We equip tissue-engineering laboratories and want to offer them a benchtop bioprinter that our own technicians install and repair on site.
It must print cell-laden gels from cartridges and place single drops from a piezo pipette in one run.

1. Volume is 40 a year. Build cost is at most €12,000 each, with at most €5,000 of tooling in all.
2. The machine, any separate unit and their leads must fit a bench 1,200 mm wide and 800 mm deep, under a shelf at 500 mm. Total mass is at most 45 kg.
3. It holds four 6-well culture plates and one 96-well source plate (ANSI/SLAS, 127.76 x 85.48 mm). Both cartridges must cover a 20 x 20 mm patch in every culture well. The pipette must reach every well of all five plates.
4. It takes two bought 20 ml air-driven cartridges (25.4 mm barrel, 32 x 20 mm flange, Luer outlet, up to 7 bar, 0.3 mm nozzle) and one piezo pipette (4 mm stem, 120 V pulses). A fourth position stays free for another tool. Each tool weighs up to 0.5 kg. Idle tools must stay clear of the wells.
5. Speed is 200 mm/s across the plates and 25 mm/s in height. Steps are 5 µm or finer across and 20 µm in height. A tip returns to its place within 0.05 mm.
6. The machine finds a new nozzle's tip, washes the pipette and checks its drops without the operator's help.
7. The site gives 230 V single phase for a 150 W load, air at 8 to 10 bar, and a computer with USB.
8. It is wiped with 70 % ethanol. Spilled medium must not reach the electrics. IEC 61010-1 applies.
9. Operators reach in between runs. An emergency stop must end motion, pumping and pressure, and releasing it must start nothing.
10. A technician replaces any motor, belt or board within an hour, with hand tools.
11. The maker is a general precision workshop with sheet-metal, machining, welding, 3D-printing and finishing departments. It buys castings, mouldings, extrusions, gears and circuit boards from regular suppliers.

**Design reasoning**

**What the plates and tools ask of the axes**

Four culture plates in two rows, a source plate, and stations for washing and measuring set the travel. I take 372 mm from front to rear, 300 mm across and 75 mm in height. For the drives I plan on reaching 200 mm/s in 0.1 s, which is 2 m/s². The bridge, head and chains should weigh about 9 kg, and four tools add 2 kg, so the long axis needs 11 x 2 = 22 N plus friction. Printing itself adds almost no force.

**Plates stand still, the bridge moves**

A moving table would keep the head simple. But the stations and plates take 442 mm from front to rear, and with 372 mm of travel they would sweep 814 mm, more than the bench's 800. It would also shake liquid gel. So the deck is fixed and a bridge runs over it.

The bridge's rails could lie on the deck, but medium and ethanol would reach them there. I put them underneath. A cross member joins two uprights that pass the deck's edges with 2 mm of gap.

**Four slides instead of a tool changer**

A changer needs one vertical axis, but it must couple air, liquid and a piezo lead each time. Four small slides keep every line connected, and idle tools stay up. The cartridge flange is 32 x 20 mm. With its long side front to rear, the slides fit at 32 mm pitch. A cheek on the holder stops a barrel that is turned the wrong way.

All four tools share 300 - 96 = 204 mm of width, and the culture wells take 163 mm. Raised tips stand 179 mm above the bench, 55 mm clear of the tray's handles. Lowered, they reach 104 mm, 1 mm below the culture wells' floor.

**Belts and steppers for the long axes**

Ball screws or linear motors would give finer motion, but they cost more. A 20-tooth pulley with 2 mm pitch moves a belt 40 mm a turn, so 200 mm/s is only 300 rpm. The bridge motor's 0.55 N m at a 6.37 mm pitch radius gives 86 N. I rate the axis at 50 N, against the 22 N needed to accelerate. The head motor's 0.42 N m gives 66 N. It is rated at 35 N and needs 6 kg x 2 = 12 N.

A pulley on the motor's own shaft would load the motor's bearings. Each pulley has its own 8 mm shaft in two flanged bearings, and a disc coupling passes on torque alone. With 90 N of belt pull 19.5 mm outside the nearer bearing and 13.2 mm between the two, that bearing carries 90 x 32.7 / 13.2 = 223 N, of 1,250 N.

**Rails and beam**

The bridge runs on two 15 mm rails 335 mm apart, with two preloaded blocks on each and the belt close to the middle. One rail lies against a milled shoulder. The other is set parallel by running the cross member along it.

The head hangs on one 15 mm rail behind the beam. If all 6 kg hung at the tools, 104 mm from that rail, the moment would be 60 x 0.104 = 6.2 N m on two blocks, where one block of this size takes 30 N m or more. A ledge on the block plate carries the weight, so screw clearance can't let the head sag. Counting only the solid 24 x 43 mm of the beam's section, 60 N in mid-span bends it by less than 0.01 mm. The 6.2 N m also twist it, by 6,200 x 403 / (4 x 26,000 x 129,000) = 0.00019 rad, or 0.02 mm at the tips.

**Vertical slides**

Each slide has a 28 mm stepper whose shaft is a screw with 2 mm lead. With its tool it weighs about 7 N, against a rated 40 N. That weight turns the screw with 7 x 2 / 2π = 2.2 N mm, which friction and the motor's detent hold, so there is no brake. The screw's foot slides into its bearing with 0.5 mm of end room, so no preload reaches the motor.

**Pressure, water and mains in a box of their own**

Pumps inside the base would stand up to 58 mm above its 9 mm floor, into the cross member's path at 63 mm. Mains would also lie beneath wet plates. A bought instrument case beside the machine holds the supply, pumps, valves and regulators, and no mains enters the machine. Inside the case, an earthed metal hood covers everything at mains voltage, and no tube enters it.

Each of three air lines has its own regulator and valve; the third is the spare. The pipette's liquid tube runs unbroken from the case to the pipette, so no water joint lies over the head's electronics.

**Lines over two moving axes**

Nine lines pass the large chain and six the small one. A driver board in the head replaces separate leads for four motors and four switches with one cable. The air tubes and the pipette's lines loop over the head, long enough for a lowered slide.

**Stations on the deck**

Two light barriers at right angles find the tips. One well washes the pipette and spills into a drained one. A camera looks across a cup at a flashing back light and sees each drop as a shadow. A silicone strip wipes the nozzles.

**Making 40 a year without moulds**

Castings and mouldings would spend the tooling budget on a few shapes. Most structural pieces are milled from aluminium 6061, with rail seats and shoulders cut in one set-up where they must agree. The walls are 1.5 mm steel, laser-cut and folded. The rounded column cover and the finger recess in the front wall are printed in PA12 and painted. The wash block is acetal, which stands water and ethanol. Rails, motors, belts, chains and the case are catalogue parts.

**Assembly and service**

Posts and rail bars go on the floor plate first, then the bridge drive, belt and cross member, then walls and deck. Bridge and head are built on the bench and set on. The tray lifts off two pins. Eight screws then free a gasketed hatch over the main board and the belt's tensioner. With the rear wall off and the belt slack, the bridge drive slides out to the rear.

**Check against the brief**

1. Cost: not costed. Parts, hours and tooling have to be priced against €12,000 and €5,000 before release. Belts, steppers, catalogue parts and the absence of moulds serve it.
2. Space: met without the hood named below, within 1,100 x 720 mm and under 420 mm high, with tube loops, leads and the head's overhang. Mass: met by estimate, 38 kg without the hood, still to be weighed.
3. Reach: met. The tools come to 264 mm ahead of the deck's centre, and the foremost patch ends at 261 mm. The front 4.6 mm of the foremost wells stays out of reach. The pipette reaches all five plates: it comes 248 mm to the right of the centre line, and the source plate's last row lies at 212 mm.
4. Tools: the 0.5 kg load is met, and the fourth slide is free. Sealing at 7 bar and drop quality are to be tested.
5. Speeds: met for the cartridges by the force sums above. Missed for the pipette over the left half of the leftmost wells, where the head must creep beside the column. With the hood named below shut, it can run there at full speed. Steps: met in height, 10 µm. Across, the drives command 1.6 µm, but whether friction lets the axes follow 5 µm is to be tested. Return within 0.05 mm: to be tested.
6. Tip finding, washing and drop checks: provided, to be tested.
7. Power: met. The boards draw at most 4.6 A at 24 V, or 110 W. With a supply of 85 % efficiency that is 130 W from the mains, of 150 W. Air: inlet and filter are rated for 10 bar; the regulators' inlet limit has to be confirmed. USB: provided, by one lead to each unit.
8. Cleaning: to be tested. Spills: missed. The hatch is sealed, but a large spill can run over the deck's open edges into the base, where leads lie on the floor. Before release, a raised rim on the deck has to hold it, with every hole inside the rim sealed. It must run inside the left upright, which passes only 3 mm above the deck's edge; its height, and how the tray clears it in front, have to be worked out. So has a way to hold what runs off the tray's own front edge, which lies 1 mm beyond the deck's. IEC 61010-1: missed as long as the open gantry can catch a finger. With the hood named below, it still needs a test.
9. Emergency stop: provided, to be tested. One contact cuts all six axes. The other drops a self-holding relay, which stops the pumps and vents the cartridges. Releasing the button starts nothing: the relay waits for a start command, and the axis drivers start off.
10. One-hour repair: to be tested.

The weakest point is the open gantry. At the ends of travel, gaps close to 9 mm at a rear post and 1.7 mm between head and column. They come from the reach, and stay an open hazard until they are guarded. Within 25 mm of either, the axis is to creep at 20 mm/s on a third of its current, under 30 N. That can still catch a finger, so before release the gantry needs a clear hood with an interlock switch that cuts all six axes when it is opened. Its cost, its room under the shelf and its weight, with 45 - 38 = 7 kg to spare, have to be worked out. The model still lacks this hood with its switch, the deck's raised rim with its sealed holes, and a way to hold what runs off the tray's front edge. The cartridge holder also takes several set-ups, which I accept at this volume.

design.py (build123d, millimetres) builds the pieces and their assembly, and ends with product, the parts list, where each made piece names the folder of its shop programs. Its other words: bodies: what moves as one, the first standing still; joins: how the copies of a body hold; joints: a tree, each at 0 in the pose drawn; stops: copies that meet at the end of a range; loops: pins that close a linkage; couples: gears, screws, belts and cables; cables: drawn only; order: each copy with the way it comes from, and how far; show: about six seconds of the product at work; beside: lies by the product; yearly: how many are made in a year; spec: the ratings, loads, sizes and flows of such a product; drives: what moves each axis; tools: tool points with their payload. Part 1 of 5:

FILE: design.py
"""Gantry bioprinter with two air-driven cartridges, a piezo pipette and a fluid box."""

import math
from collections import defaultdict
from contextlib import contextmanager
from functools import cache
from typing import NamedTuple

from build123d import *


# x runs from the vented front to the rear, y from the right side to the left. The bridge's pieces have their
# origin under the beam's front face, the head's under that face too, at the middle of its own width, a Z module's under its screw.
# A pair of numbers is a span, from and to; heights count from the bench.

# ---- Base
POST_X, POST_Y, POST_D, POST_CHAMFER = 282, 230, 48, 0.5
FLOOR_Z, RAIL_BAR_SEAT = (3, 9), 8.5
FOOT_D, FOOT_STUD = 46, 16
DECK_Z = (87, 93)
DECK_X, DECK_Y, DECK_R = 288, (-236, 180), 8
BAR_Z, CROSS_BAR_W, SIDE_BAR_W = 72, 18, 15
CROSS_BAR_X = DECK_X - CROSS_BAR_W / 2
CHAIN_ROOM_Y, CHAIN_ROOM_Z, CHAIN_ROOM_RIM = (190, 233), 84, 3  # in the cross bar, for the Y chain's loop
SIDE_BAR_Y = (DECK_Y[0] + SIDE_BAR_W / 2, DECK_Y[1] - SIDE_BAR_W / 2)
CAP_Z, CAP_CHAMFER = (85, DECK_Z[1]), 1
NOTCH = DECK_X - POST_X + 0.2  # the deck's corner reaches so far past a post's axis
CAP_PINS, CAP_PIN_Z = [(-15, 5), (5, -15)], 79
WALL_OUT, WALL_T = 16.5, 1.5  # the outer face, from the post's axis; folded sheet
WALL_END, WALL_FOLD_END, WALL_FLANGE_END = 19, 21, 25  # from the post's axis: the face, its folds and the flanges' edges follow the post
WALL_LIP, WALL_FLANGE, WALL_NUTS = 10, 14, 9  # a plain flange, and one with a row of nuts
CLINCH_HOLE, CLINCH_BODY = 4.2, (6.3, 1.5)  # self-clinching nut M3
END_WALL_TOP, SIDE_WALL_TOP = 80, 61
WALL_STANDOFF, WALL_STANDOFF_Z = 30, (24, 50)  # on the rail bars' ends, for the rear wall, which comes off from outside
SCOOP_U, SCOOP_CHORD, SCOOP_DEPTH, SCOOP_Z, SCOOP_WALL = 33, 113, 26, (36, 65), 1.6
SCOOP_RIM, SCOOP_FLANGE, SCOOP_FLANGE_Z, SCOOP_FLANGE_T = 122, 132, (32, 69), 1.5  # the flange lies behind the wall
SCOOP_VENT, SCOOP_VENT_PITCH = (24, 2), (28, 4)
VENT, VENT_PITCH, VENT_Z = (20, 2.6), (23, 5), 24
FAN_U, FAN_Z, FAN, FAN_T, FAN_HOLES = 15, 44, 40, 10, 32
BASE_SOCKETS_U, SOCKET_HOLE = {"Power": 62, "Bus": 88, "USB": 114}, 16.2
BASE_UNIONS_U, BASE_UNIONS_Z, UNION_HOLE = (-50, -32), 58, 8.2
STOP_AT, STOP_HOLE = (185, 35), 22.3  # the emergency stop, in the left wall by the front corner
TROUGH_X, TROUGH_Y, TROUGH_Z = 256, (192, POST_Y + WALL_OUT), (SIDE_WALL_TOP, SIDE_WALL_TOP + 3)
TROUGH_NOTCH_X, TROUGH_NOTCH_Y = 30, 215
HATCH_X, HATCH_Y, HATCH_LEDGE, HATCH_Z = (-262, -60), (-125, 51), 11, (90.8, 92.8)  # under the tray, over the axis board and the Y belt's tensioner
HATCH_SEAT, GASKET_T = 90, 1
TRUNKING_X, TRUNKING_W, TRUNKING_H, TRUNKING_WALL = (118, 243), 32, 12.5, 1  # under the deck
LEAD_IN, DOWEL_D, TRAY_PIN_D, PRESS, SLIP = 0.5, 3, 4, -0.02, 0.02

BEAM_X, HEAD_Y = -29, -42
Y_RANGE, X_RANGE, Z_STROKE = (-160, 212), (-160, 140), 75
MODULE_PITCH = 32
MODULE_Y = {"Z4": -1.5 * MODULE_PITCH, "Z2": -0.5 * MODULE_PITCH, "Z1": 0.5 * MODULE_PITCH, "Z3": 1.5 * MODULE_PITCH}
LOWERED = {"Z4": 0, "Z2": 64, "Z1": 0, "Z3": 0}


class Guide(NamedTuple):
    """A miniature profile rail and its ball block, as catalogued."""
    width: float
    height: float
    pitch: float
    sink: float
    top: float
    gap: float
    block_w: float
    block_l: float
    steel_l: float
    holes: tuple
    deep: float


MGN15 = Guide(15, 10, 40, 4.5, 16, 4, 32, 42.1, 26.7, (20, 25), 4)
MGN9 = Guide(9, 6.5, 20, 3.5, 10, 2, 20, 39.9, 29.9, (16, 15), 3)  # the long block
PAD_D, PAD_T = 10, 3
SWITCH_D, SWITCH_L, SWITCH_GAP = 5, 30, 0.8

# ---- Toothed belts, GT2
BELT_PITCH, BELT_BACK, BELT_LAND, BELT_TOOTH, TOOTH_ROOT, TOOTH_TIP = 2, 0.38, 0.28, 0.7, 1.1, 0.7
PULLEY_TEETH, PULLEY_FLANGE, PULLEY_HUB, IDLER_CORE = 20, 16, 7, 7
PITCH_R = PULLEY_TEETH * BELT_PITCH / (2 * math.pi)
CLAMP_L, GROOVE_W, GROOVE_DEEP, BELT_SQUEEZE = 30, TOOTH_ROOT, 0.8, 0.15

# ---- Pulley shafts: z runs from the face of the pulley's hub, away from the motor
# Two bearings take the belt's pull (90 N on Y puts 225 N on the nearer, of 1250 N), and the motor gives only torque, through a flexible coupling.
SHAFT_D, SHAFT_COLLAR, SHAFT_CHAMFER, FLAT, SHIM = 8, (10, 2), 0.5, 0.5, (10, 1)
SHAFT_BEARING, BEARING_FLANGE, SEAT_D, SEAT_L, SEAT_LEAD_IN = (16, 5), (18, 1.1), 15.99, 16, 0.3  # F688 bearings, in an N7 seat
COUPLING_D, COUPLING_GRIP, COUPLING_ROOM, KEY_HOLE, PILOT_DEPTH = 19, 9, 22.1, 4.2, 2
MOTOR_TIP, SHAFT_END, BELT_START = -33, -31, PULLEY_HUB + 1.5
COUPLING_Z = (MOTOR_TIP - COUPLING_GRIP, SHAFT_END + COUPLING_GRIP)
COUPLING_SCREWS_Z = (MOTOR_TIP - COUPLING_GRIP / 2, SHAFT_END + COUPLING_GRIP / 2)
SEAT_Z = (-SHIM[1] - BEARING_FLANGE[1] - SEAT_L, -SHIM[1] - BEARING_FLANGE[1])
COLLAR_Z = (SEAT_Z[0] - BEARING_FLANGE[1] - SHAFT_COLLAR[1], SEAT_Z[0] - BEARING_FLANGE[1])

# ---- Y drive, under the deck
RAIL_BAR_L, RAIL_BAR_END = 506, POST_X + WALL_OUT - WALL_T - WALL_STANDOFF
RAIL_BAR_Y, RAIL_BAR_X, RAIL_BAR_W, RAIL_BAR_TOP, RAIL_SHOULDER = (-195, 140), (RAIL_BAR_END - RAIL_BAR_L, RAIL_BAR_END), 30, 62, 2
RAIL_BAR_HOLES, RAIL_BAR_HOLE_D, RAIL_BAR_HOLE_Z = (-170, -70, TROUGH_NOTCH_X, 130), 16, 28
MEMBER_Z = (63, 71)
Y_RAIL_Z = MEMBER_Z[0] - MGN15.top
Y_BLOCKS = (-16, 44)
Y_RAIL_X = (BEAM_X + Y_BLOCKS[0] + Y_RANGE[0] - 21, BEAM_X + Y_BLOCKS[1] + Y_RANGE[1] + 21)
Y_PAD_X, Y_PAD_Z = (Y_RAIL_X[0] - PAD_T - 0.3, Y_RAIL_X[1] + PAD_T + 0.3), 56
Y_BELT_Y, Y_BELT_Z, Y_BELT_W, Y_MOTOR_X, Y_IDLER_X = -30, 38, 15, 256, -212
Y_HUB, Y_BRACKET_T, Y_BRACKET_W, Y_NECK_W, Y_FOOT_TOP, Y_FOOT_HOLES = Y_BELT_Y - Y_BELT_W / 2 - BELT_START, 8, 56, 28, 20, (-82, -56)
IDLER_BRACKET_X, IDLER_BRACKET_Y, IDLER_BRACKET_TOP, IDLER_FOOT, Y_TENSION = (-229, -195), (-20, -10), 47, (6, 15), 5
TENSION_BLOCK_X, TENSION_BLOCK_Y, TENSION_BLOCK_TOP, TENSION_BLOCK_STEP, JACK_Z = (-186, -174), (-20, 4), 60, (-8, 34), 28
Y_SWITCH_Z = 54
Y_CLAMP_X, Y_CLAMP_W, Y_CLAMP_Z = 15, 36, 39
Y_CLAMP_FACE, Y_BELT_LAND = Y_BELT_Z + PITCH_R + BELT_BACK - BELT_SQUEEZE, Y_BELT_Z + PITCH_R - BELT_LAND
MEMBER_X, MEMBER_WAIST_X, MEMBER_WAIST_Y = (-39, 67), (-21, 41), (-170, 115)
MEMBER_POCKETS, MEMBER_FLOOR = [(-155, -62), (2, 100)], 3
FOOT_DOWELS_X, FOOT_DOWEL_OUT, DOWEL_L = (14.5, 55), 2.3, 10

# ---- Bridge
BEAM_D, BEAM_Y, BEAM_Z, LID_T = 39, (-238, 165), (189, 247.5), 2
BEAM_TOP = BEAM_Z[1] + LID_T
BEAM_SLOT_Y, BEAM_LIP_Z, LID_FRONT = (-220, 143), 241.5, 16
CHANNEL_X, CHANNEL_Z = (3, 23), 232
X_GAP = 1  # the ball blocks stand so far proud of the beam
X_RAIL_X, X_RAIL_Z, RECESS_Z = BEAM_D + X_GAP - MGN15.top, 211, (193.5, 231)
X_SHOULDER, X_LEDGE = 2.5, (2, 3)  # the rail lies on a shoulder of the beam, and the block plate hangs by a ledge on the blocks
X_RAIL_Y = (BEAM_Y[0] + PAD_T + 0.3, BEAM_Y[1] - PAD_T - 0.3)
X_BLOCKS = (-11.7, 42.7)  # on the head
X_BELT_X, X_BELT_Z, X_BELT_W, X_MOTOR_Y, X_IDLER_Y, X_TENSION = 13, 239, 9, 196, -224, 3
X_HUB = X_BELT_Z - X_BELT_W / 2 - BELT_START
X_HOUSING_W, X_HOUSING_ARM, X_HOUSING_FLANGE, X_HOUSING_BOSS, X_HOUSING_HOLES = 42, 22, 4, 22, (31, 12)  # in the column
X_CLAMP_FACE, X_BELT_LAND = X_BELT_X - PITCH_R - BELT_BACK + BELT_SQUEEZE, X_BELT_X - PITCH_R + BELT_LAND
X_SWITCH, X_SWITCH_LEAD_Z = (43, 128), 150  # upright in the chain shelf, under the block plate's path
UPRIGHT_Z, RIGHT_Y = 62.5, (-244, BEAM_Y[0])
FIN = [(MEMBER_X[1], UPRIGHT_Z), (53.5, 135, 20), (62, 200, 3.2), (78, 200), (78, 209.5), (BEAM_D, 226, 3.2)]
FIN_STEP = 1
GROOVES_Z, GROOVE_X, GROOVE_H, GROOVE_DEPTH, STRIP_T = (235, 224, 185, 160, 131), (2.5, 37), 6.6, 1.4, 1
LEFT_Y, LEFT_FOOT_Y, LEFT_STEP_Z, LEFT_TOP, LEFT_TOP_D = (BEAM_Y[1], 173), (182, 190), (96, 104), 219, 51
GUSSET_W, GUSSET_H, GUSSET_TOE = {"right": 26, "left": 28}, {"right": 74, "left": 88}, {"right": 1, "left": 3}
GUSSET_SLOT_X, GUSSET_SLOT_Z, GUSSET_SLOT_FLOOR = {"right": (4, 17), "left": (1.5, 16)}, (104, 181), {"right": 7, "left": 2}
GUSSET_SLOT_R = {"right": 3.2, "left": 4.4}
MOTOR_PLATE_X, MOTOR_PLATE_END, MOTOR_PLATE_Z = (-9, 35), 219, (LEFT_TOP, LEFT_TOP + 6)
COLUMN_Z, COLUMN_WALL, COLUMN_NOSE, COLUMN_REAR, COLUMN_LEFT = (LEFT_STEP_Z[0], 248), 2, -28, 54, 223
COLUMN_BEVEL, COLUMN_SLOPE = 7, 6
COLUMN_HOLE, COLUMN_STAY, COLUMN_STAY_L, BEAM_DOWEL = (42.5, 202), (41, 111), 45, (12, 204)
SHELF_X, SHELF_Z, SHELF_TOP, SHELF_Y = (12, 78), (187, BEAM_Z[0]), 209, (-208, 134)

# ---- Energy chains: pitch 20, 15 high
LINK_PITCH, LINK_H, LINK_WALL, LINK_PIN, LINK_BACK_STOP, END_HOLES = 20, 15, 1.5, 4, 0.15, (9, 19)
LINK_BEND = {"Y": (-2, 30.5), "X": (-2, 44)}  # bend radii of 38 and 27
ARCH_SAG = 0.8  # under 1, the large chain's own weight gathers its bend at its foot
Y_LINK_STOP, Y_LINK_NOSE = 2, 10  # a Y link's inner stops end so far from its pins; its moving end tapers off
TIE_W, TIE_T, TIE_Z = 2.5, 0.8, (-4.9, 4)  # the cable ties in the end links
Y_CHAIN_W, Y_CHAIN_Y, Y_CHAIN_LINKS, Y_CHAIN_FIXED, Y_CHAIN_X, Y_CHAIN_SEAT = 37, 211.5, 23, -34, -30, COLUMN_Z[1]
X_CHAIN_W, X_CHAIN_X, X_CHAIN_LINKS, X_CHAIN_FIXED, X_CHAIN_HEAD = 27, 61.5, 14, -30, 24

# ---- Head
HEAD_W, HEAD_X, HEAD_Z, COVER_T = 131, (-39, 91), (184, 338), 1.5
SIDE_T, SIDE_TOP, COVER_SKIRT, COVER_BROW = 2, 322, 251, 304
COVER_VENT_X, COVER_VENT_Z, COVER_SLOTS_Y, COVER_SLOT_X = 84, (292, 328), (-25, 35), 81
AIR_HOLES, TUBE_HOLE_D = {"Z1": (69, 20), "Z2": (69, -2), "Z3": (69, 42)}, 14
TUBE_HOLES = AIR_HOLES | {"liquid": (15, -46), "piezo": (15, -29)}  # the pipette's lines leave the cover near their slide
UNION_PLATE_X, UNION_PLATE_HALF, UNION_PLATE_T, UNION_STANDOFF = (7, 78), 54, 3, 40
COVER_CHAIN_X, COVER_CHAIN_TOP = (46, 77), 279
PARKING = (-4, HEAD_W / 2, 262)  # a blind barb for the spare air line
PLATE_X, PLATE_HALF = (-7, -1), HEAD_W / 2 - SIDE_T
LEAD_WINDOW_Z = (311, 327)
SADDLE_Z, SADDLE_HALF, SADDLE_TAB_Y = (251, 259), 58, 20
BLOCK_PLATE_X, BLOCK_PLATE_Y, BLOCK_PLATE_Z = (BEAM_D + X_GAP, BEAM_D + X_GAP + 6), (-28, PLATE_HALF), 194
X_CLAMP_Y, X_CLAMP_REAR, X_CLAMP_Z, X_CLAMP_STEP, X_CLAMP_PLATE = 12, 15, 234, 244.3, 2

# ---- Z module, with its slide raised
SCREW_X = -22
BODY_X, BODY_HALF, BODY_TOP = (-17, 15), 15.5, 303
ROOM_X, ROOM_HALF, ROOM_Z = -13.5, 13, (192.5, 294)
FINGER_Y, FINGER_H, FINGER_SLOT_Z = (-12.5, -9.5), 16, (196, 289.5)
NUT_BLOCK_X, NUT_BLOCK_HALF, NUT_BLOCK_Z = 10, 9.5, (268, 288)
LEAD_D, LEAD, NUT_D, NUT_BORE, NUT_FLANGE, NUT_HOLES = 6, 2, 9, 9.5, 3, 14  # the nut floats in its bore until it is tightened
Z_SHOULDER, Z_SHOULDER_L = 1.5, 44  # the ball block lies against a shoulder of the body, and the rail against one of the slide
Z_BEARING, Z_FLOAT, MODULE_SEATS_Z = (4, 13, 5), 0.5, (188.5, 298)  # a 624 bearing
TOOL_X, TOOL_Y = -53, 1.5
SLIDE_X, SLIDE_HALF, SLIDE_Z, SLIDE_WALL = (-33, -17.5), 14, (213, 330), 3.5
Z_RAIL_X, Z_RAIL_L, Z_BLOCK_Z, Z_SWITCH_Z = BODY_X[0] - MGN9.top, 115, 234, 278
TUBE_POST, TUBE_POST_L, LOOP_TOP = (-30, -9.6), 20, 405
POST_TIE_Z, POST_TIE_ROOM, POST_LANES = 346, ((-4.9, 2.3), (-2.1, 2.1)), {"liquid": (-3.2, -1.25), "piezo": (-3.6, 0.8)}  # round the post and the pipette's lines

# ---- Tools: origin on the tool's axis, in the holder's top face
HOLDER_TOP, HOLDER_X, HOLDER_HALF, HOLDER_H, RING_D, HOLDER_BEVEL = 266, (-25, SLIDE_X[0] - TOOL_X), 9, 53, 30, 4
HOLDER_WINDOW_X, HOLDER_RING_H, HOLDER_EYES, HOLDER_EYE_D = (-19, 14.5), 5, (-14, -39), 13
LIP_T, LIP_H, LIP_R, LIP_SCREW_L = 3, 13, 7, 12
CHEEK_W, CHEEK_BORE = 10, 28  # beside the barrel's flange
BARREL_D, BARREL_BORE, BARREL_END, TIP_Z = 25.4, 22.6, -63, -87  # 20 ml dispensing barrel with a Luer outlet
PISTON_RANGE = (-40.5, 9)
BARREL_FLANGE_Z, ADAPTER_X, ADAPTER_TOP, KNOB_Z, LIP_SCREW_Z = (2, 5), 17.8, 36, -26.5, 8
KNOB_COLLAR, KNOB_THREAD, KNOB_TIP = 3, 10, 2.8  # with the collar seated, the rubber tip is squeezed by 0.5
PIPETTE_PLATE_X, PIPETTE_PLATE_Y, PIPETTE_PLATE_STEP, RIB_Y = (HOLDER_WINDOW_X[1], HOLDER_X[1]), (-HOLDER_HALF, 13), -11, (-2.5, 0)
CLAMP_Y, CLAMP_FRONT, CLAMP_PEAK, CLAMP_Z, CLAMP_ROOT_Z, CLAMP_SEAT = (-6.5, 4.5), -4.5, 7, (-44, -20), (-35, -29), -37  # the pipette's diamond-shaped clamp
TOMMY_Z, TOMMY_L, TOMMY_HUB, TOMMY_BAR = -29.5, 8, (5, 4), (2.5, 24)
PIPETTE_D, PIPETTE_TOP, PIPETTE_COLLAR, PIPETTE_BODY_Z, PIPETTE_BODY_W, PIPETTE_PORT = 4, -26.5, (6, 1.5), (-56, -47), 7, (-6.5, 0, -42)
LIQUID_D, TUBE_SOCKET, FERRULE_Z, FERRULE_D, CAP_NUT_Z = 1.6, 5, (-2, 1.5), 2.8, (-4, 3)  # the compression fitting, M4 x 0.5, from the mouth of the pipette's port
PIPETTE_RING, RING_GROOVE_Z, RING_LEAD_IN = (2.5, 1), (-34, -32.6), (20, 1.2)  # an O-ring on the pipette's stem, and the bore's lead-in of 20 degrees (ISO 3601-2)
SOCKET_BLOCK_X, SOCKET_BLOCK_Y, SOCKET_BLOCK_Z, COAX_AT = (4.5, PIPETTE_PLATE_X[0]), (RIB_Y[1], PIPETTE_PLATE_Y[1]), (-19.5, 2), (11, 4)
COAX_D, COAX_THREAD, COAX_HEXAGON, COAX_NOSE, COAX_TAIL, COAX_PLUG_L = 2.5, 4, 1.5, 5.5, 6, 13  # a miniature coaxial socket, M4 x 0.5, and its plug; heights from the block's top
SOLDER_ROOM_X, SOLDER_ROOM_Z, SUPPLY_LEAD_AT = 8, (-10, -2.5), (11, 9)  # where the lead from the head is soldered to the socket

# ---- On the deck
PLATE_L, PLATE_W, PLATE_R, WELL_FLOOR, NEST_PLAY = 127.76, 85.48, 3.2, 2, 0.3  # ANSI/SLAS 1-2004 footprint
TRAY_X, TRAY_Y, TRAY_TOP, TRAY_CORNER, STOP_H, STOP_T, MIDDLE_STOP_T = (-289, -9), (-134, 66), 103, 10, 3, 4.6, 2.4
TRAY_ROWS, TRAY_COLUMNS, TRAY_NOTCH_Y, TRAY_NOTCH_X = (-212, -79), (-80, 8.5), (-60, -8), -278.8
TRAY_PINS, TRAY_POCKET, STAND_FLOOR = [(-240, 59), (-40, -128.5)], 6, 3
HANDLE_X, HANDLE_Y, HANDLE_L, HANDLE_H, HANDLE_D = -150, (-128.5, 60), 68, 18, 5
CATCH_X, CATCH_Y, CATCH_TOP = (-288, -280), (-55, -28), 105
PLUNGER_Z, PLUNGER_D, PLUNGER_COLLAR, BALL_D, BALL_STROKE, DIMPLE_D = 98, 4, 1, 3, 0.8, 2.4  # a ball plunger in the catch
STAND_AT, STAND_RIM, STAND_TOP, STAND_SEAT, NEST_R = (-66, -180), 2, 104, 102, 1.6  # the least corner of ANSI/SLAS 1-2004
STAND_UNDERCUT, STAND_FOOT_TOP = 1, 99
SERVICE_X, SERVICE_Y, SERVICE_TOP, SERVICE_NECK = (44, 97), (-99, 62), 112, (81, 22)
SERVICE_LUG_X, SERVICE_LUG_Y, SERVICE_LUG_TOP = (64, 90), -112, 97
SERVICE_PLATE_X, SERVICE_PLATE_Y, SERVICE_PLATE_T = (47, 63), (-92, 18), 2
WIPER_X, WIPER_Y, WIPER_T = (73, 83), (-90, 16), 3
BARRIERS, TOOL_SENSOR = {(68, -30): 180, (90, -30): 0, (72, 50): 90, (72, 30): 270}, {(58, 46): 180}  # where each head stands, and how it is turned
SENSORS, SENSOR_W, SENSOR_H, SENSOR_STUD, SENSOR_SEAT = BARRIERS | TOOL_SENSOR, 6, 10, 12, SERVICE_TOP - 1
CAMERA_AT, CAMERA_H, CAMERA_EYES = (105, 85, DECK_Z[1] + STAND_FLOOR), 13.5, [(-7, 4), (7, 4)]
SENSOR_HOLE, CAMERA_HOLE, SENSOR_ROOM_TOP = (88, -41), (105, 97), 102
WASH_X, WASH_Y, WASH_TOP, WASH_WELLS, WASH_WELL_X = (98, 153), (-47, 21), 113, (-34, -14), 105
WASH_WELL, WASH_LANES = (10, 11), (-35, -29)  # a well's diameter and depth, and where the wells' tubes lie in the trunking
SPILL_W, SPILL_DEPTH = 7, 4  # passes 180 ml/min
STROBE_X, STROBE_Y, STROBE_TOP, STROBE_SLOT, STROBE_SLOT_L, STROBE_LID_T = (82, 128), (24, 114), 112, (105, 47), 12, 2
STROBE_WALL_Y, STROBE_NOTCH, WINDOW = (63, 67), (12, 98), (18, 1, 15.8)  # between the drop cup and the camera
LIGHT_AT, LIGHT_ROOM, LIGHT_WALL_Y = (105, 32, CAMERA_AT[2]), (26, 11), (37.5, 40)  # the back light faces the lens across the cup
STROBE_HOLES = [CAMERA_HOLE, LIGHT_AT[:2]]
DECK_HOLES = [(WASH_WELL_X, y) for y in WASH_WELLS] + [*STROBE_HOLES, SENSOR_HOLE]  # for the stations' tubes and leads

# ---- Fluid box: a 3 U, 42 HP instrument case (IEC 60297); origin under the middle of its front
BOX_AT, BOX_TURN = (-70, 482), -38
BOX_W, BOX_D, BOX_Z, BOX_R, BEZEL_D, CASE_T = 257, 271, (3, 150), 12, 18, 1.5
BOX_MID = sum(BOX_Z) / 2
BOX_BAND_H, HP, PANEL_H, PANEL_Y, PANEL_SCREW_PITCH = 40, 5.08, 128.4, (7.5, 10), 122.5
PANEL_HP = {"pump": (0, 9), "liquid": (9, 18), "blank": (18, 27), "air": (27, 36), "piezo": (36, 42), "rear": (0, 42)}
VALVE_AT, VALVE_D, VALVE_Y, SYRINGE_Y, DRIVE_PIN_Z, PUMP_STROKE = (-88, 117), 32, -14, -4, 56, 30
PUMP_WINDOW_X, PUMP_WINDOW_Z, PUMP_WINDOW_ARM, PUMP_ROD = (-96, -75.5), (21.5, 60.5), (-81, 76), (-81, 13.5)
LIQUID_PORTS, LIQUID_LAMPS = [(-50, 94), (-50, 60)], [(-50, 109), (-50, 76)]
AIR_Z, AIR_X, VENT_X, AIR_LAMP_X = (113, 74, 35), 58, 37.5, 47
PIEZO_PORT, PIEZO_HOLE, PIEZO_LAMP, LAMP_D, LAMP_HOLE = (91, 74), 6.2, (91, 86), 4, 4.2
INLET_AT, BOX_SOCKETS, AIR_INLET, WATER_PORTS = (75, 82), [(-13, 120), (-39, 120), (-66, 120)], (-92, 120), [(-10 - 15 * k, 98) for k in range(5)]
CHASSIS_X, CHASSIS_Y, CHASSIS_Z, CHASSIS_STEP = 102, (22, 248), (20.5, 23.5), (-56, 80)
SUPPLY_AT, SUPPLY, SUPPLY_SIDE_Z = (-51, 166), (97, 159, 30), 15
HOOD_T, HOOD_TOP, HOOD_Y, HOOD_EXIT, GROMMET_D = 1.5, 110, (83, 260.5), (120, 72), 11.2  # over the supply and the inlet
HOOD_X = (SUPPLY_AT[0] - SUPPLY[0] / 2 - HOOD_T, 0.5)
CHANNELS_X, REGULATOR_Y, AIR_VALVE_Y, FILTER_AT, AMPLIFIER_AT = (46, 28, 10), 222, 172, (80, 222), (80, 174)
PUMPS_AT, RELIEF_AT, PANEL_EARTH, CHASSIS_EARTH, CASE_EARTH = [(-42, 54), (-14, 54)], (9, 54), (32, 72), (12, 112), (110, 130)
LUG_T, LUG_L, LOCK_WASHER_T = 0.8, 16, 0.5
EARTH_PARTS = {"Lock washer": LOCK_WASHER_T, "Earth lug": LUG_T, "Nut M4": 3.2}
EARTH_STACKS = {"panel": ("Lock washer", "Earth lug", "Nut M4", "Earth lug", "Earth lug", "Lock washer", "Nut M4"),  # the incoming earth has a nut of its own
                "chassis": ("Lock washer", "Earth lug", "Earth lug", "Nut M4"), "case": ("Lock washer", "Earth lug", "Nut M4")}
LUG_TURNS = (0, 180, 270)

# ---- Boards
BOARD_T = 1.6
BOARD_SIZE = {"axis": (160, 66), "head": (120, 74), "fluid": (110, 76)}
BOARD_HOLES = {"axis": [(x, y) for x in (-75, 75) for y in (-27, 27)] + [(-3, y) for y in (-27, 15)], "head": [(x, y) for x in (-40, 40) for y in (2, 32)],
               "fluid": [(x, y) for x in (-50, 50) for y in (-33, 33)]}
UNION_POSTS = [(x, y) for x, y in BOARD_HOLES["head"] if y == 2]  # the head board's rear holes, over which the union plate stands
PLUGS = {"axis": {"stop": (-62, 26), "power": (-46, 26), "head": (-31, 27), "bus": (-17, 27), "strobe": (-6, 27), "X switch": (8, 27), "X encoder": (24, 27), "X motor": (58, 27),
                  "Y switch": (-62, -27), "fan": (-50, -27), "stations": (-30, -27), "Y encoder": (24, -27), "Y motor": (58, -27)},
         "head": {"Z4 motor": (-51, 31), "Z2 motor": (-16, 31), "Z1 motor": (16, 31), "Z3 motor": (51, 31),
                  "Z4 switch": (-50, -3), "Z2 switch": (-16, -3), "Z1 switch": (16, -3), "Z3 switch": (50, -3), "head": (55, -16)},
         "fluid": {"valve 1": (40, 31), "valve 2": (30, 31), "valve 3": (20, 31), "syringe pump": (7, 31), "pump 1": (-6, 31), "pump 2": (-16, 31), "lamps": (-33, 31),
                   "regulator 1": (38, -31), "regulator 2": (24, -31), "regulator 3": (10, -31), "amplifier": (-7, -31), "bus": (-23, -31), "power": (-37, -31), "USB": (49, 4.5)}}
POWER_PITCH, SIGNAL_PITCH, FINE_PITCH = 3.96, 2.5, 2  # the plugs: JST VH, XH and PH
AXIS_BOARD = Pos(-161, -82, FLOOR_Z[1] + 8)
HEAD_BOARD = Pos(39, 0, SADDLE_Z[1] + 30) * Rot(0, 0, 90)
FLUID_BOARD = Pos(62, 95, CHASSIS_Z[1] + 8) * Rot(0, 0, 90)
BOARDS = {"axis": AXIS_BOARD, "head": HEAD_BOARD, "fluid": FLUID_BOARD}
UNION_PLATE_TOP = HEAD_BOARD.position.Z + BOARD_T + UNION_STANDOFF + UNION_PLATE_T


class Motor(NamedTuple):
    """A NEMA stepper: flange, length, hole square, thread (0 if its holes are plain), pilot, shaft, rotor."""
    side: float
    length: float
    holes: float
    thread: float
    pilot: float
    shaft_d: float
    shaft_l: float
    rotor_d: float


NEMA23, NEMA17, NEMA11 = Motor(56.4, 41, 47.14, 0, 38.1, 6.35, 21, 34), Motor(42.3, 40, 31, 3, 22, 5, 24, 24), Motor(28, 32, 23, 2.5, 22, LEAD_D, 0, 15)
ENCODER_L, ENCODER_W, MOTOR_SOCKET = 18, 34, (7, 16, 10)
MOTOR_FLANGE, MOTOR_HOLE, HEAD_ROOM = 5, 5.1, 4.8  # NEMA 23: plain holes in its front cap, and room for the screws' heads behind it
Y_MOTOR_FACE, X_MOTOR_FACE = Y_HUB + MOTOR_TIP - NEMA23.shaft_l, X_HUB + MOTOR_TIP - NEMA17.shaft_l
Y_BRACKET_DOWELS = [(Y_MOTOR_X - (Y_NECK_W + DOWEL_D) / 2, y) for y in Y_FOOT_HOLES]  # the belt pulls the bracket against them

# ---- Where the sub-assemblies stand
UP, DOWN, REAR, FRONT, LEFT, RIGHT = (0, 0, 1), (0, 0, -1), (1, 0, 0), (-1, 0, 0), (0, 1, 0), (0, -1, 0)
BASE = Pos(0, 0, 0)
BRIDGE = Pos(BEAM_X, 0, 0)
HEAD = Pos(BEAM_X, HEAD_Y, 0)
BOX = Pos(*BOX_AT, 0) * Rot(0, 0, BOX_TURN)
BOX_REAR = Pos(0, BOX_D, 0) * Rot(0, 0, 180)
POSTS = [Pos(x * POST_X, y * POST_Y, 0) * Rot(0, 0, 90 * k) for k, (x, y) in enumerate([(-1, -1), (1, -1), (1, 1), (-1, 1)])]
FRONT_WALL, REAR_WALL = Pos(-POST_X - WALL_OUT, 0, 0) * Rot(0, 0, -90), Pos(POST_X + WALL_OUT, 0, 0) * Rot(0, 0, 90)
RIGHT_WALL, LEFT_WALL = Pos(0, -POST_Y - WALL_OUT, 0), Pos(0, POST_Y + WALL_OUT, 0) * Rot(0, 0, 180)
RAIL_BARS = [Pos(0, y, 0) for y in RAIL_BAR_Y]
CROSS_BARS = [Pos(x, 0, 0) for x in (-CROSS_BAR_X, CROSS_BAR_X)]
SIDE_BARS = [Pos(0, y, 0) for y in SIDE_BAR_Y]
MODULES = {name: Pos(SCREW_X, y, 0) for name, y in MODULE_Y.items()}
TOOL = Pos(TOOL_X, TOOL_Y, HOLDER_TOP)
Y_DRIVE = Location(Plane(origin=(Y_MOTOR_X, Y_HUB, Y_BELT_Z), x_dir=FRONT, z_dir=LEFT))
X_DRIVE = Pos(X_BELT_X, X_MOTOR_Y, X_HUB)


def spot(place, point):
    """Where a point of a placed piece lies."""
    return tuple((place * Pos(*point)).position)


def heading(place, way):
    """Where a direction of a placed piece points."""
    return tuple(round(v, 9) for v in Vector(spot(place, way)) - place.position)


def facing(point, way, x_dir=None):
    """A place at the point whose z points along the way."""
    return Location(Plane(origin=point, x_dir=x_dir, z_dir=way))


def grid(x, y, dx, dy):
    return [(x + i * dx / 2, y + j * dy / 2) for i in (-1, 1) for j in (-1, 1)]


def pattern(middle, pitch, columns, rows):
    return [(middle[0] + (i - (columns - 1) / 2) * pitch[0], middle[1] + (j - (rows - 1) / 2) * pitch[1]) for i in range(columns) for j in range(rows)]


def about(middle, size):
    return (middle - size / 2, middle + size / 2)


def grown(span, by):
    return (span[0] - by, span[1] + by)


def mid(span):
    return (span[0] + span[1]) / 2


def rail_holes(guide, span):
    count = int((span[1] - span[0] - 10) // guide.pitch) + 1
    return [mid(span) + (k - (count - 1) / 2) * guide.pitch for k in range(count)]


def panel_span(name):
    return tuple((hp - 21) * HP for hp in PANEL_HP[name])


# ---- Screws
COARSE = {2.5: 0.45, 3: 0.5, 4: 0.7, 5: 0.8, 6: 1, 8: 1.25}
CLEARANCE = {2.5: 2.9, 3: 3.4, 4: 4.5, 5: 5.5}
KEY = {2.5: 2, 3: 2.5, 4: 3, 5: 4}
CAP, BUTTON, SUNK = "ISO4762", "ISO7380", "ISO10642"
HEADS = {CAP: {2.5: (4.5, 2.5), 3: (5.5, 3), 4: (7, 4)}, BUTTON: {2.5: (4.7, 1.4), 3: (5.7, 1.65), 4: (7.6, 2.2)},
         SUNK: {2.5: (5.6, 1.55), 3: (6.72, 1.86), 4: (8.96, 2.48), 5: (11.2, 3.1)}}


class Screws(NamedTuple):
    """Like screws: the way that their shanks point, and the seats of their heads."""
    standard: str
    d: float
    length: float
    way: tuple
    seats: list

    def at(self, *places):
        return self._replace(way=heading(places[0], self.way), seats=[spot(place, seat) for place in places for seat in self.seats])


def studs(d, length, way, seats):
    """Threaded ends of bought parts, for the holes that take them."""
    return Screws("", d, length, way, seats)


def board_studs(name, place, height):
    return studs(3, 5, DOWN, [spot(place, (x, y, -height)) for x, y in BOARD_HOLES[name]])


def board_screws(name):
    return Screws(CAP, 3, 6, DOWN, [(x, y, BOARD_T) for x, y in BOARD_HOLES[name] if (x, y) not in UNION_POSTS])


def panel_screws(name):
    a, b = panel_span(name)
    return Screws(BUTTON, 2.5, 8, LEFT, [(x, PANEL_Y[0], z) for x, z in grid(mid((a, b)), BOX_MID, b - a - 3 * HP, PANEL_SCREW_PITCH)])


# Base
POST_SCREWS = Screws(SUNK, 4, 16, UP, [(-11, 11, FLOOR_Z[0]), (11, -11, FLOOR_Z[0])])
FOOT_STUDS = studs(8, FOOT_STUD, UP, [(0, 0, FLOOR_Z[0])])
CORNER_SCREW = Screws(SUNK, 5, 35, DOWN, [(POST_X - CROSS_BAR_X, POST_X - CROSS_BAR_X, DECK_Z[1])])
LOW_CORNER_SCREW = Screws(SUNK, 5, 25, DOWN, [(*CORNER_SCREW.seats[0][:2], CHAIN_ROOM_Z)])
FRONT_WALL_SCREWS = Screws(SUNK, 3, 10, UP, [(u, WALL_NUTS, FLOOR_Z[0]) for u in (-180, -60, 60, 180)])
REAR_WALL_SCREWS = Screws(BUTTON, 3, 8, LEFT, [(u, 0, z) for u in RAIL_BAR_Y for z in WALL_STANDOFF_Z])
WALL_STUDS = studs(3, 5, FRONT, [(RAIL_BAR_END, 0, z) for z in WALL_STANDOFF_Z])
SIDE_WALL_SCREWS = Screws(SUNK, 3, 10, UP, [(u, WALL_NUTS, FLOOR_Z[0]) for u in (-225, -75, 75, 225)])
TROUGH_SCREWS = Screws(SUNK, 3, 8, DOWN, [(u, WALL_NUTS, TROUGH_Z[1]) for u in (-225, -75, 75, 225)])
FAN_SCREWS = Screws(BUTTON, 3, 16, LEFT, [(u, 0, z) for u, z in grid(FAN_U, FAN_Z, FAN_HOLES, FAN_HOLES)])
RAIL_BAR_SCREWS = Screws(SUNK, 5, 16, UP, [(x, 0, FLOOR_Z[0]) for x in (-210, -110, -20, 100, 220)])
Y_RAIL_SCREWS = Screws(CAP, 3, 12, DOWN, [(x, 0, Y_RAIL_Z + MGN15.height - MGN15.sink) for x in rail_holes(MGN15, Y_RAIL_X)])
Y_BRACKET_SCREWS = Screws(CAP, 4, 16, DOWN, [(Y_MOTOR_X + Y_BRACKET_W / 2 - 5, y, Y_FOOT_TOP) for y in Y_FOOT_HOLES])  # just inside the rear wall
Y_MOTOR_SCREWS = Screws(CAP, 4, 12, LEFT, [(x, Y_MOTOR_FACE - MOTOR_FLANGE, z) for x, z in grid(Y_MOTOR_X, Y_BELT_Z, NEMA23.holes, NEMA23.holes)])
IDLER_BRACKET_SCREWS = Screws(CAP, 4, 12, DOWN, [(x, -1, IDLER_FOOT[1]) for x in about(mid(IDLER_BRACKET_X), 16)])
TENSION_BLOCK_SCREWS = Screws(SUNK, 4, 16, UP, [(mid(TENSION_BLOCK_X), y, FLOOR_Z[0]) for y in grown(TENSION_BLOCK_Y, -6)])
JACK_SCREW = Screws(CAP, 4, 25, FRONT, [(IDLER_BRACKET_X[1] + 25, mid(IDLER_BRACKET_Y), JACK_Z)])  # threaded to its head
Y_IDLER_SCREW = Screws(BUTTON, 4, 25, LEFT, [(Y_IDLER_X, IDLER_BRACKET_Y[0] - Y_BELT_W - 4, Y_BELT_Z)])
SIDE_BAR_SCREWS = Screws(SUNK, 3, 12, DOWN, [(x, 0, DECK_Z[1]) for x in (-255, -85, 85, 255)])
DECK_SCREWS = Screws(SUNK, 3, 12, DOWN, [(0, y, DECK_Z[1]) for y in (-110, 40, SIDE_BAR_Y[1])])
HATCH_SCREWS = Screws(SUNK, 3, 6, DOWN, [(x, y, HATCH_Z[1]) for x, y in pattern((mid(HATCH_X), mid(HATCH_Y)), [(b - a - HATCH_LEDGE) / 2 for a, b in (HATCH_X, HATCH_Y)], 3, 3)
                                         if (x, y) != (mid(HATCH_X), mid(HATCH_Y))])
Y_CHAIN_FIXED_SCREWS = Screws(BUTTON, 3, 5, DOWN, [(Y_CHAIN_FIXED + u, Y_CHAIN_Y, TROUGH_Z[1] + LINK_WALL) for u in END_HOLES])
CATCH_SCREWS = Screws(SUNK, 3, 12, UP, [(mid(CATCH_X), y, DECK_Z[0]) for y in about(mid(CATCH_Y), 16)])
STAND_SCREWS = Screws(SUNK, 3, 12, UP, [(STAND_AT[0] + x, STAND_AT[1], DECK_Z[0]) for x in (-56, 56)])
SERVICE_SCREWS = Screws(CAP, 2.5, 20, DOWN, [(x, y, SERVICE_TOP - 3) for x, y in ((48, -95), (76, -95), (55, 2))])  # the last lies under the service plate
WASH_SCREWS = Screws(CAP, 3, 20, DOWN, [(WASH_X[1] - 7, y, WASH_TOP - 5) for y in grown(WASH_Y, -7)])
SERVICE_PLATE_SCREWS = Screws(SUNK, 2.5, 8, DOWN, [(mid(SERVICE_PLATE_X), y, SERVICE_TOP + SERVICE_PLATE_T) for y in grown(SERVICE_PLATE_Y, -6)])
STROBE_SCREWS = Screws(BUTTON, 2.5, 25, DOWN, [(x, y, STROBE_TOP + STROBE_LID_T) for x, y in grid(mid(STROBE_X), mid(STROBE_Y), 38, 82)])  # through lid and housing
CAMERA_SCREWS = Screws(BUTTON, 2.5, 16, DOWN, [(x, y, CAMERA_H) for x, y in CAMERA_EYES])
LIGHT_SCREWS = CAMERA_SCREWS._replace(seats=[(x, 0, CAMERA_H) for x, _ in CAMERA_EYES])
HANDLE_SCREWS = Screws(SUNK, 3, 16, UP, [(x, y, DECK_Z[1]) for y in HANDLE_Y for x in about(HANDLE_X, HANDLE_L)])
# Bridge
Y_BLOCK_SCREWS = Screws(CAP, 3, 8, DOWN, [(*p, MEMBER_Z[0] + 5) for x in Y_BLOCKS for y in RAIL_BAR_Y for p in grid(x, y, *MGN15.holes)])
Y_CLAMP_SCREWS = Screws(CAP, 3, 30, DOWN, [(*p, MEMBER_Z[1] - 3) for p in grid(Y_CLAMP_X, Y_BELT_Y, 18, 27)])
RIGHT_FOOT_SCREWS = Screws(CAP, 3, 12, LEFT, [(x, RIGHT_Y[0] + 3, mid(MEMBER_Z)) for x in (6, 23, 48, 61.5)])
LEFT_FOOT_SCREWS = Screws(CAP, 3, 12, RIGHT, [(x, LEFT_FOOT_Y[1] - 3.5, mid(MEMBER_Z)) for x in (6, 23, 48, 61.5)])
FOOT_DOWELS = {side: [(x, y, mid(MEMBER_Z)) for x in FOOT_DOWELS_X] for side, y in (("right", RIGHT_Y[1]), ("left", LEFT_FOOT_Y[0]))}
RIGHT_BEAM_SCREWS = Screws(BUTTON, 3, 10, LEFT, [(x, RIGHT_Y[0] + 3.2, z) for xs, z in zip([(26.5, 33.5), (7, 18)], GROOVES_Z) for x in xs])
LEFT_BEAM_SCREWS = Screws(SUNK, 4, 16, RIGHT, [(x, LEFT_Y[1], z) for x, z in grid(*BEAM_DOWEL, 11, 16)])
GUSSET_SCREWS = {"right": Screws(BUTTON, 3, 10, LEFT, [(x, RIGHT_Y[0] + 3.2, z) for x in (24, 33) for z in GROOVES_Z[2:4]]),
                 "left": Screws(SUNK, 3, 14, RIGHT, [(x, LEFT_Y[1], z) for x in (24, 33) for z in GROOVES_Z[2:4]])}
GUSSET_TOP_SCREW = {"right": Screws(CAP, 3, 14, UP, [(mid(GUSSET_SLOT_X["right"]), BEAM_Y[0] + 18, GUSSET_SLOT_Z[1])]),
                    "left": Screws(CAP, 3, 14, UP, [(mid(GUSSET_SLOT_X["left"]), BEAM_Y[1] - 18, GUSSET_SLOT_Z[1])])}
GUSSET_TOE_SCREW = Screws(BUTTON, 4, 8, LEFT, [(mid(GUSSET_SLOT_X["left"]), BEAM_Y[1] - GUSSET_SLOT_FLOOR["left"], 115)])
X_RAIL_SCREWS = Screws(CAP, 3, 12, FRONT, [(X_RAIL_X + MGN15.height - MGN15.sink, y, X_RAIL_Z) for y in rail_holes(MGN15, X_RAIL_Y)])
X_IDLER_SCREW = Screws(BUTTON, 4, 20, DOWN, [(X_BELT_X, X_IDLER_Y, CHANNEL_Z + X_BELT_W + 4)])
LID_SCREWS = Screws(SUNK, 2.5, 6, DOWN, [(31, y, BEAM_TOP) for y in (-205, -145, 60, 155)])
MOTOR_PLATE_SCREWS = Screws(SUNK, 3, 14, DOWN, [(x, mid(LEFT_Y), MOTOR_PLATE_Z[1]) for x in (12, 28)])
X_HOUSING_SCREWS = Screws(CAP, 3, 12, DOWN, [(*p, MOTOR_PLATE_Z[1]) for p in grid(X_BELT_X, X_MOTOR_Y, *X_HOUSING_HOLES)])
X_MOTOR_SCREWS = Screws(CAP, 3, 8, DOWN, [(*p, X_MOTOR_FACE + X_HOUSING_FLANGE) for p in grid(X_BELT_X, X_MOTOR_Y, NEMA17.holes, NEMA17.holes)])
COLUMN_STUDS = studs(3, 5, DOWN, [(Y_CHAIN_X - BEAM_X + u, Y_CHAIN_Y, MOTOR_PLATE_Z[1]) for u in END_HOLES])
COLUMN_STANDOFF = 20
COLUMN_STAY_STUD = studs(3, 5, RIGHT, [(COLUMN_STAY[0], LEFT_Y[1], COLUMN_STAY[1])])
COLUMN_STAY_SCREW = Screws(BUTTON, 3, 10, RIGHT, [(COLUMN_STAY[0], COLUMN_LEFT, COLUMN_STAY[1])])
Y_CHAIN_END_SCREWS = Screws(BUTTON, 3, 10, DOWN, [(x, y, Y_CHAIN_SEAT + LINK_WALL) for x, y, _ in COLUMN_STUDS.seats])

SHELF_SCREWS = Screws(BUTTON, 3, 8, UP, [(18, y, SHELF_Z[0]) for y in (-195, -90, 15, 120)])
X_CHAIN_FIXED_SCREWS = Screws(BUTTON, 3, 8, DOWN, [(X_CHAIN_X, X_CHAIN_FIXED + u, SHELF_Z[1] + LINK_WALL) for u in END_HOLES])
# Head
X_BLOCK_SCREWS = Screws(BUTTON, 3, 8, FRONT, [(BLOCK_PLATE_X[1] - 1, *p) for y in X_BLOCKS for p in grid(y, X_RAIL_Z, *MGN15.holes)])
BLOCK_PLATE_SCREWS = Screws(CAP, 3, 14, DOWN, [(mid(BLOCK_PLATE_X), y, SADDLE_Z[1]) for y in range(-20, 45, 16)])
SADDLE_SCREWS = Screws(SUNK, 4, 16, REAR, [(PLATE_X[0], y, mid(SADDLE_Z)) for y in (-MODULE_PITCH, 0, MODULE_PITCH)])
X_CLAMP_SCREWS = Screws(CAP, 3, 14, DOWN, [(11, y, SADDLE_Z[1]) for y in about(X_CLAMP_Y, 9)])
X_CLAMP_PLATE_SCREWS = Screws(BUTTON, 2.5, 8, REAR, [(X_CLAMP_FACE - X_CLAMP_PLATE, y, 246.7) for y in about(X_CLAMP_Y, 22)])
X_CHAIN_END_SCREWS = Screws(BUTTON, 3, 8, DOWN, [(X_CHAIN_X, X_CHAIN_HEAD + u, SADDLE_Z[1] + LINK_WALL) for u in END_HOLES])
SIDE_SCREWS = [Screws(SUNK, 2.5, 8, (0, -s, 0), [(mid(PLATE_X) - 0.5, s * HEAD_W / 2, z) for z in (192, 235, 278)]) for s in (-1, 1)]
PARKING_STUD = studs(3, 6, RIGHT, [PARKING])
UNION_PLATE_SCREWS = Screws(BUTTON, 3, 8, DOWN, [(*spot(HEAD_BOARD, (x, y, 0))[:2], UNION_PLATE_TOP) for x, y in UNION_POSTS])
COVER_TOP_SCREWS = Screws(BUTTON, 3, 8, DOWN, [(mid(PLATE_X), y, HEAD_Z[1]) for y in (-MODULE_PITCH, MODULE_PITCH)])
COVER_REAR_SCREWS = Screws(BUTTON, 3, 8, FRONT, [(HEAD_X[1], y, mid(SADDLE_Z) + 1) for y in (28, 50)])
# Z module and tools
MODULE_SCREWS = Screws(SUNK, 3, 12, FRONT, [(PLATE_X[1] - SCREW_X, y, z) for y in (-7, 7) for z in MODULE_SEATS_Z])
Z_MOTOR_SCREWS = Screws(CAP, 2.5, 35, DOWN, [(*p, BODY_TOP + NEMA11.length - 2.5) for p in grid(0, 0, NEMA11.holes, NEMA11.holes)])
Z_BLOCK_SCREWS = Screws(BUTTON, 3, 6, FRONT, [(ROOM_X, y, z) for z, y in grid(Z_BLOCK_Z, TOOL_Y, *MGN9.holes)])
Z_RAIL_SCREWS = Screws(CAP, 3, 8, FRONT, [(Z_RAIL_X + MGN9.height - MGN9.sink, TOOL_Y, z) for z in rail_holes(MGN9, about(mid(SLIDE_Z), Z_RAIL_L))])
NUT_SCREWS = Screws(CAP, 2.5, 8, DOWN, [(0, y, NUT_BLOCK_Z[1] + NUT_FLANGE) for y in about(0, NUT_HOLES)])
FINGER_SCREWS = Screws(BUTTON, 2.5, 6, LEFT, [(x, mid(FINGER_Y), NUT_BLOCK_Z[1] - 11.5) for x in about(0, 13)])
TUBE_POST_STUD = studs(2.5, 5, DOWN, [(*TUBE_POST, SLIDE_Z[1])])
HOLDER_SCREWS = Screws(BUTTON, 3, 10, REAR, [(HOLDER_WINDOW_X[1], 0, z) for z in HOLDER_EYES])
PIPETTE_HOLDER_SCREWS = HOLDER_SCREWS._replace(seats=[(PIPETTE_PLATE_X[0], -5.7, z) for z in about(mid(CLAMP_Z), 32)])
SOCKET_BLOCK_SCREW = Screws(CAP, 3, 12, REAR, [(SOCKET_BLOCK_X[0] + 3, 8.5, -15)])
# Fluid box
PUMP_SCREWS = Screws(BUTTON, 3, 8, LEFT, [(-69, PANEL_Y[0], z) for z in (30, 90)])
CHASSIS_FEET = [(-46, 28), (16, 28), (-76, 240), (96, 240)]
CHASSIS_STANDOFF = 15
CASE_SCREWS = Screws(BUTTON, 3, 6, UP, [(x, y, CHASSIS_Z[0] - CHASSIS_STANDOFF - CASE_T) for x, y in CHASSIS_FEET])
SUPPLY_HOLES, UNIT_HOLES = grid(0, 0, 77, 117), [(0, -12), (0, 12)]
UNITS = {"Regulator": [(x, REGULATOR_Y) for x in CHANNELS_X], "Air valve": [(x, AIR_VALVE_Y) for x in CHANNELS_X], "Air filter": [FILTER_AT],
         "Piezo amplifier": [AMPLIFIER_AT], "Feed pump": PUMPS_AT[:1], "Diaphragm pump": PUMPS_AT[1:], "Relief valve": [RELIEF_AT]}
UNIT_SCREWS = Screws(BUTTON, 3, 8, UP, [(x + u, y + v, CHASSIS_Z[0]) for spots in UNITS.values() for x, y in spots for u, v in UNIT_HOLES])
SUPPLY_SCREWS = Screws(BUTTON, 3, 6, UP, [(SUPPLY_AT[0] + u, SUPPLY_AT[1] + v, CHASSIS_Z[0]) for u, v in SUPPLY_HOLES])
HOOD_SCREWS = Screws(BUTTON, 3, 6, REAR, [(HOOD_X[0], SUPPLY_AT[1] + v, CHASSIS_Z[1] + SUPPLY_SIDE_Z) for _, v in SUPPLY_HOLES[:2]])
INLET_SCREWS = Screws(SUNK, 3, 8, LEFT, [(x, PANEL_Y[0] - 3, INLET_AT[1]) for x in about(INLET_AT[0], 40)])
CHASSIS_SCREWS = Screws(SUNK, 3, 8, DOWN, [(x, y, CHASSIS_Z[1]) for x, y in CHASSIS_FEET])
EARTH_SCREWS = {"panel": Screws(BUTTON, 4, 16, LEFT, [(PANEL_EARTH[0], PANEL_Y[0], PANEL_EARTH[1])]), "chassis": Screws(BUTTON, 4, 10, UP, [(*CHASSIS_EARTH, CHASSIS_Z[0])]),
                "case": Screws(BUTTON, 4, 8, UP, [(*CASE_EARTH, CASE_SCREWS.seats[0][2])])}

# ---- Sketches and features
CUT = Mode.SUBTRACT
ON_BASE = (Align.CENTER, Align.CENTER, Align.MIN)


def outline(*corners):
    """A polygon; a corner's third number rounds it."""
    with BuildSketch() as section:
        Polygon(*[corner[:2] for corner in corners], align=None)
        for corner in corners:
            if len(corner) > 2:
                fillet(section.vertices().sort_by_distance((*corner[:2], 0))[0], corner[2])
    return section.sketch


def window(u, v, radius=0):
    """A rectangle between two spans."""
    with BuildSketch() as section:
        with Locations((mid(u), mid(v))):
            Rectangle(abs(u[1] - u[0]), abs(v[1] - v[0]))
        if radius:
            fillet(section.vertices(), radius)
    return section.sketch


def slots(middles, length, width, turn=0):
    with BuildSketch() as section:
        with Locations(*middles):
            SlotOverall(length, width, rotation=turn)
    return section.sketch


def discs(middles, d):
    with BuildSketch() as section:
        with Locations(*middles):
            Circle(d / 2)
    return section.sketch


def hexagon(flats):
    with BuildSketch() as section:
        RegularPolygon(flats / 2, 6, major_radius=False)
    return section.sketch


def octagon(u, v, corner):
    with BuildSketch() as section:
        add(window(u, v))
        chamfer(section.vertices(), corner)
    return section.sketch


def prism(section, axis, span, mode=Mode.ADD):
    """Extrudes a sketch along an axis; it is drawn in the other two, in the order x, y, z."""
    plane, way = {"x": (Plane.YZ.offset(span[0]), REAR), "y": (Plane.XZ.offset(-span[0]), LEFT), "z": (Plane.XY.offset(span[0]), UP)}[axis]
    extrude((plane * section).faces(), amount=span[1] - span[0], dir=way, mode=mode)


def block(x, y, z, mode=Mode.ADD):
    prism(window(x, y), "z", z, mode)


def turned(*profile):
    """A solid of revolution about z, from (radius, z) corners."""
    with BuildPart() as body:
        with BuildSketch(Plane.XZ):
            Polygon(*profile, align=None)
        revolve(axis=Axis.Z)
    return body.part


def sink(tool, points, way):
    with Locations(*[facing(point, way) for point in points]):
        add(tool, mode=CUT)


def holes(points, way, d, depth):
    with Locations(*[facing(point, way) for point in points]):
        Cylinder(d / 2, depth, align=ON_BASE, mode=CUT)


def bores(points, way, d, depth, lead_in=LEAD_IN):
    """Holes that fit something, with a lead-in."""
    r = d / 2
    sink(turned((0, 0), (r + lead_in, 0), (r, lead_in), (r, depth), (0, depth)), points, way)


def dowel_holes(points, way, d, depth):
    """Reamed so deep, and drilled a little further."""
    r, core = d / 2, d / 2 - 0.1
    sink(turned((0, 0), (r + 0.3, 0), (r, 0.3), (r, depth), (core, depth), (core, depth + 0.6), (0, depth + 0.6 + 0.6 * core)), points, way)


def clearance_holes(screws, counterbore=0):
    """Holes that the screws pass, countersunk for their heads, or counterbored so far."""
    r, head = CLEARANCE[screws.d] / 2, HEADS[screws.standard][screws.d][0] / 2
    if screws.standard == SUNK:
        mouth = [(0, 0), (head, 0), (r, head - r)]
    else:
        seat = math.ceil(2 * head + 0.2) / 2
        mouth = [(0, -counterbore), (seat, -counterbore), (seat, 0), (r, 0)] if counterbore else [(0, 0), (r, 0)]
    sink(turned(*mouth, (r, screws.length), (0, screws.length)), screws.seats, screws.way)


def tapped_holes(screws, through=0):
    """Threads that the screws go into: blind, two pitches past their tips, or through, so far past them."""
    r, pitch = screws.d / 2, COARSE[screws.d]
    if through:
        return holes(screws.seats, screws.way, screws.d, screws.length + through)
    core, end = r - pitch / 2, screws.length + 2 * pitch
    sink(turned((0, 0), (r, 0), (r, end), (core, end), (core, end + 2 * pitch), (0, end + 2 * pitch + 0.6 * core)), screws.seats, screws.way)


def fold(middle, ways, radius, thickness):
    """The section of a right-angled bend, in the quadrant of the two signs."""
    with BuildSketch() as section:
        with Locations(middle):
            Circle(radius + thickness)
            Circle(radius, mode=CUT)
        add(window((middle[0], middle[0] + 20 * ways[0]), (middle[1], middle[1] + 20 * ways[1])), mode=Mode.INTERSECT)
    return section.sketch


def tooth_grooves(middle):
    return [middle + k * BELT_PITCH for k in range(-7, 8)]


def drive_bores(drive, mouth):
    """The coupling's room, from its mouth; the seat of both bearings; and a hole through which a key reaches the screw on the motor's shaft."""
    bores([spot(drive, (0, 0, mouth))], heading(drive, UP), COUPLING_ROOM, SEAT_Z[0] - mouth)
    for z, way in zip(SEAT_Z, (UP, DOWN)):
        bores([spot(drive, (0, 0, z))], heading(drive, way), SEAT_D, SEAT_L, SEAT_LEAD_IN)
    holes([spot(drive, (0, 0, COUPLING_SCREWS_Z[0]))], heading(drive, REAR), KEY_HOLE, COUPLING_ROOM)


def shaft_tip(belt_w):
    return BELT_START + belt_w + 1.5


def pulley_shaft(belt_w):
    """Its collar lies on the inner bearing; its flats take the screws of the coupling and of the pulley."""
    r, tip = (SHAFT_D - SLIP) / 2, shaft_tip(belt_w)
    with BuildPart() as shaft:
        prism(discs([(0, 0)], 2 * r), "z", (SHAFT_END, tip))
        chamfer(shaft.edges().filter_by(GeomType.CIRCLE), SHAFT_CHAMFER)
        prism(discs([(0, 0)], SHAFT_COLLAR[0]), "z", COLLAR_Z)
        for z in (COUPLING_SCREWS_Z[1], PULLEY_HUB / 2):
            block((SHAFT_D / 2 - FLAT, r), (-r, r), about(z, 5), CUT)
    return shaft.part


# ---- Base
def make_floor_plate():
    with BuildPart() as floor:
        prism(window(about(0, 2 * (POST_X + WALL_OUT)), about(0, 2 * (POST_Y + WALL_OUT))), "z", FLOOR_Z)
        prism(discs(grid(0, 0, 2 * POST_X, 2 * POST_Y), POST_D), "z", FLOOR_Z)
        holes(FOOT_STUDS.at(*POSTS).seats, UP, 9, FOOT_STUD)
        for screws in (POST_SCREWS.at(*POSTS), FRONT_WALL_SCREWS.at(FRONT_WALL), SIDE_WALL_SCREWS.at(RIGHT_WALL, LEFT_WALL),
                       RAIL_BAR_SCREWS.at(*RAIL_BARS), TENSION_BLOCK_SCREWS):
            clearance_holes(screws)
        for y in RAIL_BAR_Y:  # both seats are cut in one set-up, and so lie in one plane
            prism(window(grown(RAIL_BAR_X, 7), about(y, RAIL_BAR_W + 2), 6.5), "z", (RAIL_BAR_SEAT, FLOOR_Z[1]), CUT)
        tapped_holes(IDLER_BRACKET_SCREWS, through=1)
        tapped_holes(Y_BRACKET_SCREWS, through=2)
        dowel_holes([(x, y, FLOOR_Z[1]) for x, y in Y_BRACKET_DOWELS], DOWN, DOWEL_D + PRESS, FLOOR_Z[1] - FLOOR_Z[0])
        tapped_holes(board_studs("axis", AXIS_BOARD, 8), through=2)
    return floor.part


def deck_notch():
    return outline((-NOTCH, -NOTCH, DECK_R), (POST_D, -NOTCH), (POST_D, POST_D), (-NOTCH, POST_D))


def make_corner_post():
    with BuildPart() as post:
        prism(discs([(0, 0)], POST_D), "z", (FLOOR_Z[1], CAP_Z[0]))
        chamfer(post.edges().filter_by(GeomType.CIRCLE), POST_CHAMFER)
        prism(deck_notch(), "z", (BAR_Z, CAP_Z[0]), CUT)
        for screws in (POST_SCREWS, FOOT_STUDS, CORNER_SCREW):
            tapped_holes(screws)
        dowel_holes([(x, y, CAP_Z[0]) for x, y in CAP_PINS], DOWN, DOWEL_D + PRESS, CAP_Z[0] - CAP_PIN_Z + 0.5)
    return post.part
